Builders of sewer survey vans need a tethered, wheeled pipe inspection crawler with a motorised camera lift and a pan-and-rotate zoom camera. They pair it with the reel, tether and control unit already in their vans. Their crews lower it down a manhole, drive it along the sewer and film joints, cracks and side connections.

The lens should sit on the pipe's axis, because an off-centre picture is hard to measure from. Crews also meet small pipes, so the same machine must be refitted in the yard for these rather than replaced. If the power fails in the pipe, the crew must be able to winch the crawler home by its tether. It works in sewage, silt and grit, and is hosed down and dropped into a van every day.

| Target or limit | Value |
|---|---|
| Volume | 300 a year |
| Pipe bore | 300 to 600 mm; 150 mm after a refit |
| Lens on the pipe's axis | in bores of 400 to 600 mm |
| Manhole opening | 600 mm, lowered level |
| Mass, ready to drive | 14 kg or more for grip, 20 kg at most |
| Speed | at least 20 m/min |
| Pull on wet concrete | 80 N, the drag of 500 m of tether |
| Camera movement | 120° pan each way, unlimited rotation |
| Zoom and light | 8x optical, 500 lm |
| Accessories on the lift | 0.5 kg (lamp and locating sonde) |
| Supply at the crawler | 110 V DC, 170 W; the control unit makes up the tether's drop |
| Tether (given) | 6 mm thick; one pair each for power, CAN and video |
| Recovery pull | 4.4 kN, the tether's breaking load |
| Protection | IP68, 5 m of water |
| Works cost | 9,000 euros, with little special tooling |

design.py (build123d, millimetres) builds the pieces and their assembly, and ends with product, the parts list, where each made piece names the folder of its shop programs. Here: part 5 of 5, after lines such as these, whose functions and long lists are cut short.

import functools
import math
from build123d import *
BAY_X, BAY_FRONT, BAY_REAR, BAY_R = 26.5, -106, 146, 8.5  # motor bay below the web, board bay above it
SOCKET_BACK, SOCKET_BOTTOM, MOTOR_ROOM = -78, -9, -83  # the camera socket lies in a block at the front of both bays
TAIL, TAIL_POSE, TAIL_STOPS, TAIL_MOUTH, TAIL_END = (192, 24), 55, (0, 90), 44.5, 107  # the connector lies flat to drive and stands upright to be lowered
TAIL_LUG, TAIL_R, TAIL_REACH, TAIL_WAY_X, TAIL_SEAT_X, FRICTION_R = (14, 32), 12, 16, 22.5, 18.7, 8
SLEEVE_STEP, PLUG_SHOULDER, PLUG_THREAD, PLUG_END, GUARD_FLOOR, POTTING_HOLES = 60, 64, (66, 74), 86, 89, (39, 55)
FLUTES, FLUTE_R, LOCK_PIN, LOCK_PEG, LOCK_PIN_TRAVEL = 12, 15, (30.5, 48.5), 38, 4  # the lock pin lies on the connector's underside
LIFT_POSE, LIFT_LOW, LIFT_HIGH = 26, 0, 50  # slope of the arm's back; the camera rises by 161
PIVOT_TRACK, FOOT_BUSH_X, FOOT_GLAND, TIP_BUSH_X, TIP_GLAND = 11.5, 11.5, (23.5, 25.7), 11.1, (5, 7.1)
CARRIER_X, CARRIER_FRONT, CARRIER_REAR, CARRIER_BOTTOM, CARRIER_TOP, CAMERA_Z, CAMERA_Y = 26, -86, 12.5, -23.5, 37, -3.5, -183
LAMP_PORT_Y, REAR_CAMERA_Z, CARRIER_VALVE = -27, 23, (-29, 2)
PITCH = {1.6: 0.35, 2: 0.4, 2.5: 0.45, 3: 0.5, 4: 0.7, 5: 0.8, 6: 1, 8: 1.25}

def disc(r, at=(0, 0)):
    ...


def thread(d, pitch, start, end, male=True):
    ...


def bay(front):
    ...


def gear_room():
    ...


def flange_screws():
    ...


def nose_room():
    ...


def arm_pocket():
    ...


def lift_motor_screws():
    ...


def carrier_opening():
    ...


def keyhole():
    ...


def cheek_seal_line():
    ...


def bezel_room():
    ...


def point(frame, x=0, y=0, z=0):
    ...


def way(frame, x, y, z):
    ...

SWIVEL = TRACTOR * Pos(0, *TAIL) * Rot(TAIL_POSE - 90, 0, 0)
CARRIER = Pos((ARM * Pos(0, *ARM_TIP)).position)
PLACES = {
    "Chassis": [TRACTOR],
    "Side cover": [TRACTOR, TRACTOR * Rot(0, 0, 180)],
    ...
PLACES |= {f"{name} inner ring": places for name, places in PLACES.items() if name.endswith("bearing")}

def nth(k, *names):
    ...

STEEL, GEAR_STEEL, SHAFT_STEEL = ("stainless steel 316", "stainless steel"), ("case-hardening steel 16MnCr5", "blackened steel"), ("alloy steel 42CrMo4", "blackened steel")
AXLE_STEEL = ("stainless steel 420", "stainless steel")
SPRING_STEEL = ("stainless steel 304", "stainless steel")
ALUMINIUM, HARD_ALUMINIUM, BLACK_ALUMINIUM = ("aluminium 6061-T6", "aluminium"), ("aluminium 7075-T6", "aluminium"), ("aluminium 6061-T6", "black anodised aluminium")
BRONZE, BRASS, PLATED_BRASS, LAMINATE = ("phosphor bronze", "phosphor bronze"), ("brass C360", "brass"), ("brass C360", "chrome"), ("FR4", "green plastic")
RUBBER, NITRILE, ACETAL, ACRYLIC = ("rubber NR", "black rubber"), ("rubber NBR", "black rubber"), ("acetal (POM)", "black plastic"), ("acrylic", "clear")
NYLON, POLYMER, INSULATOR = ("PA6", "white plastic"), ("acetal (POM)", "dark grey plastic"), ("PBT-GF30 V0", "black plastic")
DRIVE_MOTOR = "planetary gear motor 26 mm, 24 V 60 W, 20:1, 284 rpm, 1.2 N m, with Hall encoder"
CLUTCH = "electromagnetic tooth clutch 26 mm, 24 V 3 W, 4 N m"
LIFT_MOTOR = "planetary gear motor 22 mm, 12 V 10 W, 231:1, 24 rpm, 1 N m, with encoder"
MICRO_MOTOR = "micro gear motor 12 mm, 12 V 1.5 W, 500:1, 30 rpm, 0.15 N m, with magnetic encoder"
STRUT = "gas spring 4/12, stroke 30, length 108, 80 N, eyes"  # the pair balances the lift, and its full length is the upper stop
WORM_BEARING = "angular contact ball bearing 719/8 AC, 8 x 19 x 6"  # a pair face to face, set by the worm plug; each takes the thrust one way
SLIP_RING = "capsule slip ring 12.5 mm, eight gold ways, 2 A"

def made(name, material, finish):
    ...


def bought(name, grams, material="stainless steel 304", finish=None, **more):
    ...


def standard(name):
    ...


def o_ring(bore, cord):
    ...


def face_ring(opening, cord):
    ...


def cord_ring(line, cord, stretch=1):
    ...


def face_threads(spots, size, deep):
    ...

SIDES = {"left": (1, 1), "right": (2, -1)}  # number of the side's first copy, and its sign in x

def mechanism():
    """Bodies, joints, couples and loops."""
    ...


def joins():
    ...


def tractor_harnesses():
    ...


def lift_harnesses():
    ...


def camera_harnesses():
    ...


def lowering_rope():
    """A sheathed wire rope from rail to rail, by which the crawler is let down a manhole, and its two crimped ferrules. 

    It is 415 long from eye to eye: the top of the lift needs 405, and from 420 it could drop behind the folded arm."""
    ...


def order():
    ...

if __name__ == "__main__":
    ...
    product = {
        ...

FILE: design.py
        "pieces": {
            "Chassis": made("Chassis", *STEEL),
            "Side cover": made("Side cover", *STEEL),
            "Side cover O-ring": face_ring(gear_room(), 1.5),
            "Side cover screw": standard("ISO10642 M3x10"),
            "Cover dowel": standard("ISO2338 3x8"),
            "Accessory screw": standard("ISO7380 M4x6"),
            "Top cover": made("Top cover", *STEEL),
            "Bottom cover": made("Bottom cover", *STEEL),
            "Top cover O-ring": face_ring(bay(SOCKET_BACK), 1.5),
            "Bottom cover O-ring": face_ring(bay(BAY_FRONT), 1.5),
            "Top cover screw": standard("ISO10642 M3x8"),
            "Bottom cover screw": standard("ISO10642 M3x8"),
            "Ballast boss": made("Ballast boss", *STEEL),
            "Ballast": made("Ballast", *STEEL),
            "Ballast screw, thread lock": standard("ISO4762 M5x20"),
            "Axle": made("Axle", *AXLE_STEEL),
            "Drive axle": made("Drive axle", *AXLE_STEEL),
            "Axle gear": made("Axle gear", *GEAR_STEEL),
            "Axle shim": bought("shim ring DIN 988 10 x 16 x 0.5", 0.5),
            "Idler gear": made("Idler gear", *GEAR_STEEL),
            "Idler bush": bought("wrapped bush 8 x 10 x 8, bronze and PTFE", 1.6, "phosphor bronze"),
            "Idler pin": made("Idler pin", *SHAFT_STEEL),
            "Chassis bearing": standard("BEARING 6800"),
            "Chassis bearing inner ring": standard("BEARING 6800"),
            "Cover bearing": standard("BEARING 6803"),
            "Cover bearing inner ring": standard("BEARING 6803"),
            "Axle seal": bought("pressure rotary shaft seal 15 x 22 x 7, two opposed supported lips, 5 bar, nbr", 3.5, *NITRILE),
            "Hub": made("Hub", *ALUMINIUM),
            "Tyre": made("Tyre", *RUBBER),
            "Small hub": made("Small hub", *ALUMINIUM),
            "Small tyre": made("Small tyre", *RUBBER),
            "Wheel key": bought("parallel key DIN 6885 AB 4 x 4 x 8", 1),
            "Wheel shim": bought("hardened stainless shim ring DIN 988 12 x 18 x 1", 1.1),
            "Wheel washer": made("Wheel washer", *STEEL),
            "Wheel screw, thread lock": standard("ISO10642 M5x16"),
            "Bevel wheel": bought("straight bevel gear, module 1.25, 36 teeth, hardened", 75, "steel C45"),
            "Bevel key": bought("parallel key DIN 6885 A 3 x 3 x 10", 0.7, "steel C45"),
            "Bevel circlip": bought("shaft circlip DIN 471 10 x 1", 0.3, "spring steel", flexible=True),
            "Bevel pinion": bought("straight bevel pinion, module 1.25, 12 teeth, ground shank 10 with D bore 6, hardened", 12, "steel C45"),
            "Pinion block": made("Pinion block", *ALUMINIUM),
            "Pinion bearing": standard("BEARING 6900"),
            "Pinion bearing inner ring": standard("BEARING 6900"),
            "Pinion tail bearing": standard("BEARING 6800"),
            "Pinion tail bearing inner ring": standard("BEARING 6800"),
            "Pinion spacer": bought("bearing spacer 10 x 12.5 x 6", 2),
            "Block screw, thread lock": standard("ISO4762 M3x8"),
            "Block dowel": standard("ISO2338 3x12"),
            "Bulkhead": made("Bulkhead", *ALUMINIUM),
            "Bulkhead screw, thread lock": standard("ISO7380 M3x8"),
            "Drive motor": bought(DRIVE_MOTOR, 262, threads=face_threads(flange_screws(), 2.5, 5)),
            "Drive motor shaft": bought(DRIVE_MOTOR, 8),
            "Release clutch": bought(CLUTCH, 55),
            "Release clutch shaft": bought(CLUTCH, 14),
            "Motor screw, thread lock": standard("ISO10642 M2.5x10"),
            "Power board": made("Power board", *LAMINATE),
            "Power board spacer": bought("aluminium spacer 3.2 x 5 x 7", 0.2, *ALUMINIUM),
            "Converter": bought("isolated DC-DC converter, quarter brick, 110 V to 24 V 300 W, pins 4.6, through holes", 80, "aluminium 6061-T6", "black plastic"),
            "Converter screw, thread lock": standard("ISO7380 M3x25"),
            "Gap pad": bought("soft thermal gap pad 37 x 58 x 2.5, 3 W/m K, adhesive on one side", 14, "silicone", "grey rubber"),
            "Main board": made("Main board", *LAMINATE),
            "Main board spacer": bought("nylon spacer 3.2 x 6 x 3", 0.1, *NYLON),
            "Main board screw": standard("ISO4762 M3x8"),
            "Socket insert": bought("sealed six-pole socket insert, keyed flange 16 mm, sunk gold contacts moulded in, 10 bar unmated, 5 A 250 V", 3, *INSULATOR),
            "Plug insert": bought("sealed six-pole plug insert, keyed flange 16 mm, gold contacts moulded in, 10 bar unmated, 5 A 250 V", 3, *INSULATOR),
            "Insert O-ring": o_ring(11, 1),
            "Insert nut": made("Insert nut", *PLATED_BRASS),
            "Lug plug": made("Lug plug", *STEEL),
            "Lug plug O-ring": face_ring(disc(7), 1.5),
            "Slotted plug": made("Slotted plug", *STEEL),
            "Slotted plug O-ring": o_ring(10.5, 1),
            "Fill valve": bought("valve core M5, 10 bar", 1, "brass C360", threads=[thread(5, 0.8, (0, 0, 0), (0, 0, -6))]),
            "Wire way plug": standard("ISO4026 M8x5"),
            "Hinge sleeve": made("Hinge sleeve", *BRONZE),
            "Hinge O-ring": o_ring(10.5, 1),
            "Tail swivel": made("Tail swivel", *STEEL),
            "Tether plug": made("Tether plug", *STEEL),
            "Tether potting": bought("epoxy potting resin", 3.5, "epoxy", "black plastic"),
            "Tether grommet": bought("sealing grommet 10 x 12 for 6 mm cable", 0.9, *NITRILE),
            "Tether sleeve": made("Tether sleeve", *AXLE_STEEL),  # hardened, so that its thread doesn't gall in the swivel
            "Guard nut": made("Guard nut", *STEEL),
            "Sleeve lock pin": made("Sleeve lock pin", *STEEL),
            "Lock pin peg": bought("roll pin ISO 8752 2 x 8, stainless", 0.12),
            "Lock pin spring": made("Lock pin spring", *SPRING_STEEL),
            "Tether O-ring": o_ring(19, 1.5),
            "Tail friction ring": face_ring(disc(FRICTION_R), 1.5),
            "Nose spigot": made("Nose spigot", *STEEL),
            "Nose spigot screw, thread lock": standard("ISO4762 M2.5x8"),
            "Spigot root O-ring": face_ring(disc(14), 1),
            "Spigot O-ring": o_ring(31.5, 1.5),
            "Nose": made("Nose", *ALUMINIUM),
            "Nose back": made("Nose back", *ALUMINIUM),
            "Nose O-ring": face_ring(nose_room(), 1),
            "Nose back screw": standard("ISO10642 M3x10"),
            "Nose buffer": {"bought": "FOOT 16x4", "material": "rubber NBR", "finish": "black rubber"},
            "Cable gland": bought("brass cable gland M8, IP68, for 3.5 to 5 mm", 6, "brass C360", "chrome", threads=[thread(8, 1.25, (0, 0, 0), (0, 0, -5))]),
            "Cable clip": bought("nylon P-clip for 5 mm cable, 7 wide, hole 3.2", 0.2, *NYLON),
            "Clip screw": standard("ISO7380 M3x5"),
            "Tie mount": bought("adhesive cable tie mount 9 x 9", 0.1, *NYLON),
            "Left rail": made("Left rail", *STEEL),
            "Right rail": made("Right rail", *STEEL),
            "Cup washer": made("Cup washer", *STEEL),
            "Nose screw, thread lock": standard("ISO10642 M6x16"),
            "Rail clamp": made("Rail clamp", *STEEL),
            "Clamp screw, thread lock": standard("ISO7380 M4x8"),
            "Rope terminal": bought("swaged eye terminal for 3 mm wire rope, eye 8.1", 15),
            "Rope bush": made("Rope bush", *STEEL),
            "Rope screw, thread lock": standard("ISO10642 M5x18"),
            "Rope washer": standard("ISO7089 M5"),
            "Rope nut": standard("DIN1587 M5"),
            "Arm": made("Arm", *ALUMINIUM),
            "Arm lid": made("Arm lid", *STEEL),
            "Arm lid O-ring": face_ring(arm_pocket(), 1),
            "Arm lid screw": standard("ISO10642 M2.5x8"),
            "Gland block": made("Gland block", *ALUMINIUM),
            "Gland block O-ring": face_ring(disc(4), 1),
            "Gland block screw": standard("ISO4762 M3x12"),
            "Pivot cover": made("Pivot cover", *ALUMINIUM),
            "Pivot cover O-ring": face_ring(disc(17), 1),
            "Pivot cover screw": standard("ISO10642 M2.5x8"),
            "Pivot bush": bought("flanged polymer bush 12 x 14 x 12", 0.9, *POLYMER),
            "Pivot shaft": made("Pivot shaft", *STEEL),
            "Pivot shaft O-ring": o_ring(PIVOT_TRACK, 1.5),
            "Worm wheel": bought("throated worm wheel, module 1.25, 24 teeth, for a 16 mm worm, CuSn12Ni", 65, *BRONZE),
            "Lift slip clutch": bought("tolerance ring 12 x 14 x 20, slips at 15 N m", 2.5),
            "Worm": made("Worm", *SHAFT_STEEL),
            "Worm bearing": bought(WORM_BEARING, 5, "bearing steel 100Cr6", "steel"),
            "Worm bearing inner ring": bought(WORM_BEARING, 2, "bearing steel 100Cr6", "steel"),
            "Worm pin": standard("ISO2338 2x8"),
            "Worm plug": made("Worm plug", *STEEL),
            "Motor flange": made("Motor flange", *STEEL),
            "Motor flange screw": standard("ISO4026 M4x10"),
            "Lift motor": bought(LIFT_MOTOR, 130, threads=face_threads(lift_motor_screws(), 2, 4)),
            "Lift motor shaft": bought(LIFT_MOTOR, 3),
            "Lift motor screw, thread lock": standard("ISO4762 M2x6"),
            "Lift board": made("Lift board", *LAMINATE),
            "Lift board screw": standard("ISO4762 M2.5x6"),
            "Link": made("Link", *STEEL),
            "Link bush": bought("flanged polymer bush 8 x 10 x 4", 0.3, *POLYMER),
            "Link bar": made("Link bar", *STEEL),
            "Link bar screw, thread lock": standard("ISO7380 M5x12"),
            "Link pin": made("Link pin", *STEEL),
            "Link pin screw, thread lock": standard("ISO10642 M5x16"),
            "Gas strut tube": bought(STRUT, 28, "stainless steel 304", "black paint"),
            "Gas strut rod": bought(STRUT, 9),
            "Strut spacer": bought("spacer sleeve 6 x 12 x 4", 2.6),
            "Strut screw, thread lock": bought("shoulder screw 6 x 10, M5, ISO 7379, stainless", 5.9, threads=[thread(5, 0.8, (0, 0, -2.4), (0, 0, -9.5))]),
            "Strut nut": standard("DIN1587 M5"),
            "Carrier": made("Carrier", *ALUMINIUM),
            "Carrier cover": made("Carrier cover", *STEEL),
            "Carrier O-ring": face_ring(carrier_opening(), 1),
            "Carrier cover screw": standard("ISO10642 M2.5x8"),
            "Carrier bush": bought("flanged polymer bush 12 x 14 x 5", 0.5, *POLYMER),
            "Carrier pivot O-ring": o_ring(PIVOT_TRACK, 1.5),
            "Carrier sleeve": made("Carrier sleeve", *STEEL),
            "Carrier pin": made("Carrier pin", *STEEL),
            "Carrier pin screw": standard("ISO10642 M4x8"),
            "Top cap": made("Top cap", *ACETAL),
            "Top cap O-ring": face_ring(disc(9), 1.5),
            "Top cap screw": standard("ISO10642 M3x12"),
            "Rear camera": bought("sealed colour camera 12 mm with LED ring, 12 V 1 W", 8, "stainless steel 304", "black paint"),
            "Socket plate": made("Socket plate", *BLACK_ALUMINIUM),
            "Socket plate screw": standard("ISO10642 M2.5x8"),
            "Camera key": standard("ISO2338 3x20"),
            "Lock screw": made("Lock screw", *STEEL),
            "Lock O-ring": o_ring(17.5, 1.5),
            "Lock ring": made("Lock ring", *STEEL),
            "Lock ring screw": standard("ISO10642 M2.5x6"),
            "Lock ball": standard("BALL 6"),
            "Camera base": made("Camera base", *STEEL),
            "Base O-ring": o_ring(31.5, 1.5),
            "Rotation O-ring": o_ring(31.5, 1.5),
            "Fork washer": bought("PTFE thrust washer 32 x 45 x 0.5", 0.8, "PTFE", "black plastic"),
            "Insert holder": made("Insert holder", *ALUMINIUM),
            "Holder O-ring": o_ring(24.5, 1),
            "Holder screw": standard("ISO4026 M3x6"),
            "Slip ring": bought(SLIP_RING, 4, *INSULATOR),
            "Slip ring rotor": bought(SLIP_RING, 1, *INSULATOR),
            "Rotor sleeve": bought("silicone sleeve 6 x 9 x 6", 0.3, "silicone", "white rubber"),
            "Ring gear": made("Ring gear", *BRASS),
            "Rotation slip clutch": bought("tolerance ring 30 x 31 x 3, slips at 1.2 N m", 0.5),
            "Rotation bearing": standard("BEARING 6803"),
            "Rotation bearing inner ring": standard("BEARING 6803"),
            "Spindle": made("Spindle", *HARD_ALUMINIUM),
            "Spindle circlip": bought("shaft circlip DIN 471 17 x 1", 0.8, "spring steel", flexible=True),
            "Spindle screw, thread lock": standard("ISO10642 M2.5x8"),
            "Camera motor": bought(MICRO_MOTOR, 12, threads=face_threads([(4.5, 0), (-4.5, 0)], 1.6, 2.2)),
            "Camera motor shaft": bought(MICRO_MOTOR, 0.55),
            "Camera motor screw, thread lock": bought("countersunk screw ISO 7046 M1.6 x 4", 0.08, threads=[thread(1.6, PITCH[1.6], (0, 0, -1), (0, 0, -4))]),
            "Rotation pinion": made("Rotation pinion", *STEEL),
            "Pan pinion": made("Pan pinion", *STEEL),
            "Fork": made("Fork", *ALUMINIUM),
            "Fork back": made("Fork back", *ALUMINIUM),
            "Fork back O-ring": face_ring(keyhole(), 1),
            "Fork back screw": standard("ISO10642 M2.5x10"),
            "Fork back dowel": standard("ISO2338 3x8"),
            "Purge screw": made("Purge screw", *STEEL),
            "Purge O-ring": face_ring(disc(3.3), 1),
            "Left cheek": made("Left cheek", *ALUMINIUM),
            "Right cheek": made("Right cheek", *ALUMINIUM),
            "Cheek O-ring": cord_ring(cheek_seal_line(), 1.5, 1.03),
            "Cheek screw": standard("ISO4762 M2.5x8"),
            "Clutch cap": made("Clutch cap", *STEEL),

            "Clutch cap O-ring": face_ring(disc(14), 1),
            "Clutch cap screw": standard("ISO10642 M2.5x6"),
            "Cap post": made("Cap post", *STEEL),
            "Cap post O-ring": o_ring(3, 1),
            "Clutch gear": made("Clutch gear", *BRASS),
            "Clutch wheel": made("Clutch wheel", *BRASS),
            "Pan slip clutch": bought("tolerance ring 10 x 11 x 2.5, slips at 0.6 N m", 0.2),
            "Pan gear": made("Pan gear", *STEEL),
            "Pan bearing": bought("ball bearing 6700, 10 x 15 x 4", 1),
            "Pan bearing inner ring": bought("ball bearing 6700, 10 x 15 x 4", 0.5),
            "Pan stop pin": made("Pan stop pin", *STEEL),
            "Stop pin O-ring": o_ring(4.5, 1),
            "Camera board": made("Camera board", *LAMINATE),
            "Camera board spacer": bought("nylon spacer 2.2 x 4 x 0.8", 0.02, *NYLON),
            "Camera board screw": standard("ISO4762 M2x6"),
            "Wire trunnion": made("Wire trunnion", *STEEL),
            "Gear trunnion": made("Gear trunnion", *STEEL),
            "Trunnion O-ring": o_ring(9.5, 1),
            "Head washer": bought("PTFE thrust washer 10 x 20 x 0.5", 0.2, "PTFE", "black plastic"),
            "Head shell": made("Head shell", *ALUMINIUM),
            "Bezel": made("Bezel", *ALUMINIUM),
            "Bezel O-ring": face_ring(bezel_room(), 1),
            "Bezel screw": standard("ISO4762 M3x20"),
            "Window": bought("sapphire window 31 x 2, coated", 6, "glass", "clear"),
            "Window O-ring": face_ring(disc(12.5), 1),
            "Lens ring": made("Lens ring", *BLACK_ALUMINIUM),
            "Pane": made("Pane", *ACRYLIC),
            "LED optic": bought("frosted LED lens 8 mm, 60 degrees", 0.2, "acrylic", "white plastic"),
            "Flood lens": bought("frosted LED lens 3.5 mm, 120 degrees", 0.03, "acrylic", "clear"),
            "Laser": bought("laser diode module 3.3 mm, 650 nm, 1 mW, two leads", 0.2, "brass C360", "black paint"),
            "LED board": made("LED board", *LAMINATE),
            "Zoom bracket": made("Zoom bracket", *ACETAL),
            "Zoom bracket screw": standard("ISO4762 M2x10"),
            "Zoom module": bought("colour camera block, 10x optical zoom, 12 V 2.5 W", 75, "PC", "black plastic", threads=[thread(2, 0.4, (0, 0, z), (0, 4.6, z), False) for z in (15.3, -15.3)]),
            "Zoom module screw": standard("ISO4762 M2x6"),
        },
        **mechanism(),
        "joins": joins(),
        "stops": [{"joint": "tether hinge", "at": at - TAIL_POSE, "between": ["Tail swivel-1", "Chassis-1"]} for at in TAIL_STOPS]
                 + [{"joint": "lift", "at": LIFT_LOW - LIFT_POSE, "between": ["Carrier-1", "Nose buffer-1"]}]
                 + [{"joint": "sleeve lock", "at": at, "between": ["Lock pin peg-1", "Tail swivel-1"]} for at in (0, LOCK_PIN_TRAVEL)],
        "springs": [{"copy": "Lock pin spring-1", "from": ["tail", point(PLACES["Lock pin spring"][0])], "to": ["lock pin", point(SWIVEL, 0, FLUTE_R, LOCK_PIN[0])]}],
        "rolls": {"along": [0, -1, 0], "wheels": [["left front axle", "Tyre-1"], ["right front axle", "Tyre-2"], ["left drive", "Tyre-3"], ["right drive", "Tyre-4"]]},
        "drives": [
            *({"joint": f"{side} drive", "by": nth(n, "Drive motor", "Drive motor shaft"), "rated": 3.24, "peak": 5.1, "speed": 568} for side, (n, _) in SIDES.items()),
            {"joint": "lift", "by": nth(1, "Lift motor", "Lift motor shaft"), "rated": 9, "peak": 14, "speed": 6},
            {"joint": "rotation", "by": nth(1, "Camera motor", "Camera motor shaft"), "rated": 0.7, "peak": 1.1, "speed": 34},
            {"joint": "pan", "by": nth(2, "Camera motor", "Camera motor shaft"), "rated": 0.35, "peak": 0.55, "speed": 60},
        ],
        "tools": [{"on": "Carrier-1", "at": point(CARRIER, 0, LAMP_PORT_Y, CARRIER_TOP), "payload_kg": 0.5}],  # an estimate for the two accessories that go on this port, lamp and locating sonde
        "harnesses": tractor_harnesses() + lift_harnesses() + camera_harnesses(),
        "cables": lowering_rope(),
        "order": order(),
        "show": [{"light": True, "seconds": 0.5}, {"move": {"roll": 250, "lift": LIFT_LOW - LIFT_POSE}, "seconds": 2}, {"move": {"lift": LIFT_HIGH - LIFT_POSE, "pan": -90}, "seconds": 2},
                 {"move": {"rotation": 360}, "seconds": 2.5}, {"move": {"roll": 0, "lift": 0, "pan": 0}, "seconds": 1.5}],
        # The mass is an estimate: tractor 6 kg, lift 3, camera 1.5, six wheels 3.8, ballast 1.7; the purchase specification asks for 14 kg or more.
        "spec": {"grams": 16000, "volts": 110, "watts": 170, "ip": 68, "use": "outdoor, wet",
                 "loads": [{"on": "Tether plug-1", "newtons": 4400, "way": way(SWIVEL, 0, 0, 1), "at": point(SWIVEL, 0, 0, PLUG_END)},  # the tether's breaking load
                           *({"in": housing, "bar": 1} for housing in nth(1, "Chassis", "Nose", "Arm", "Carrier", "Fork", "Head shell"))]},  # the fill pressure is an estimate
    }
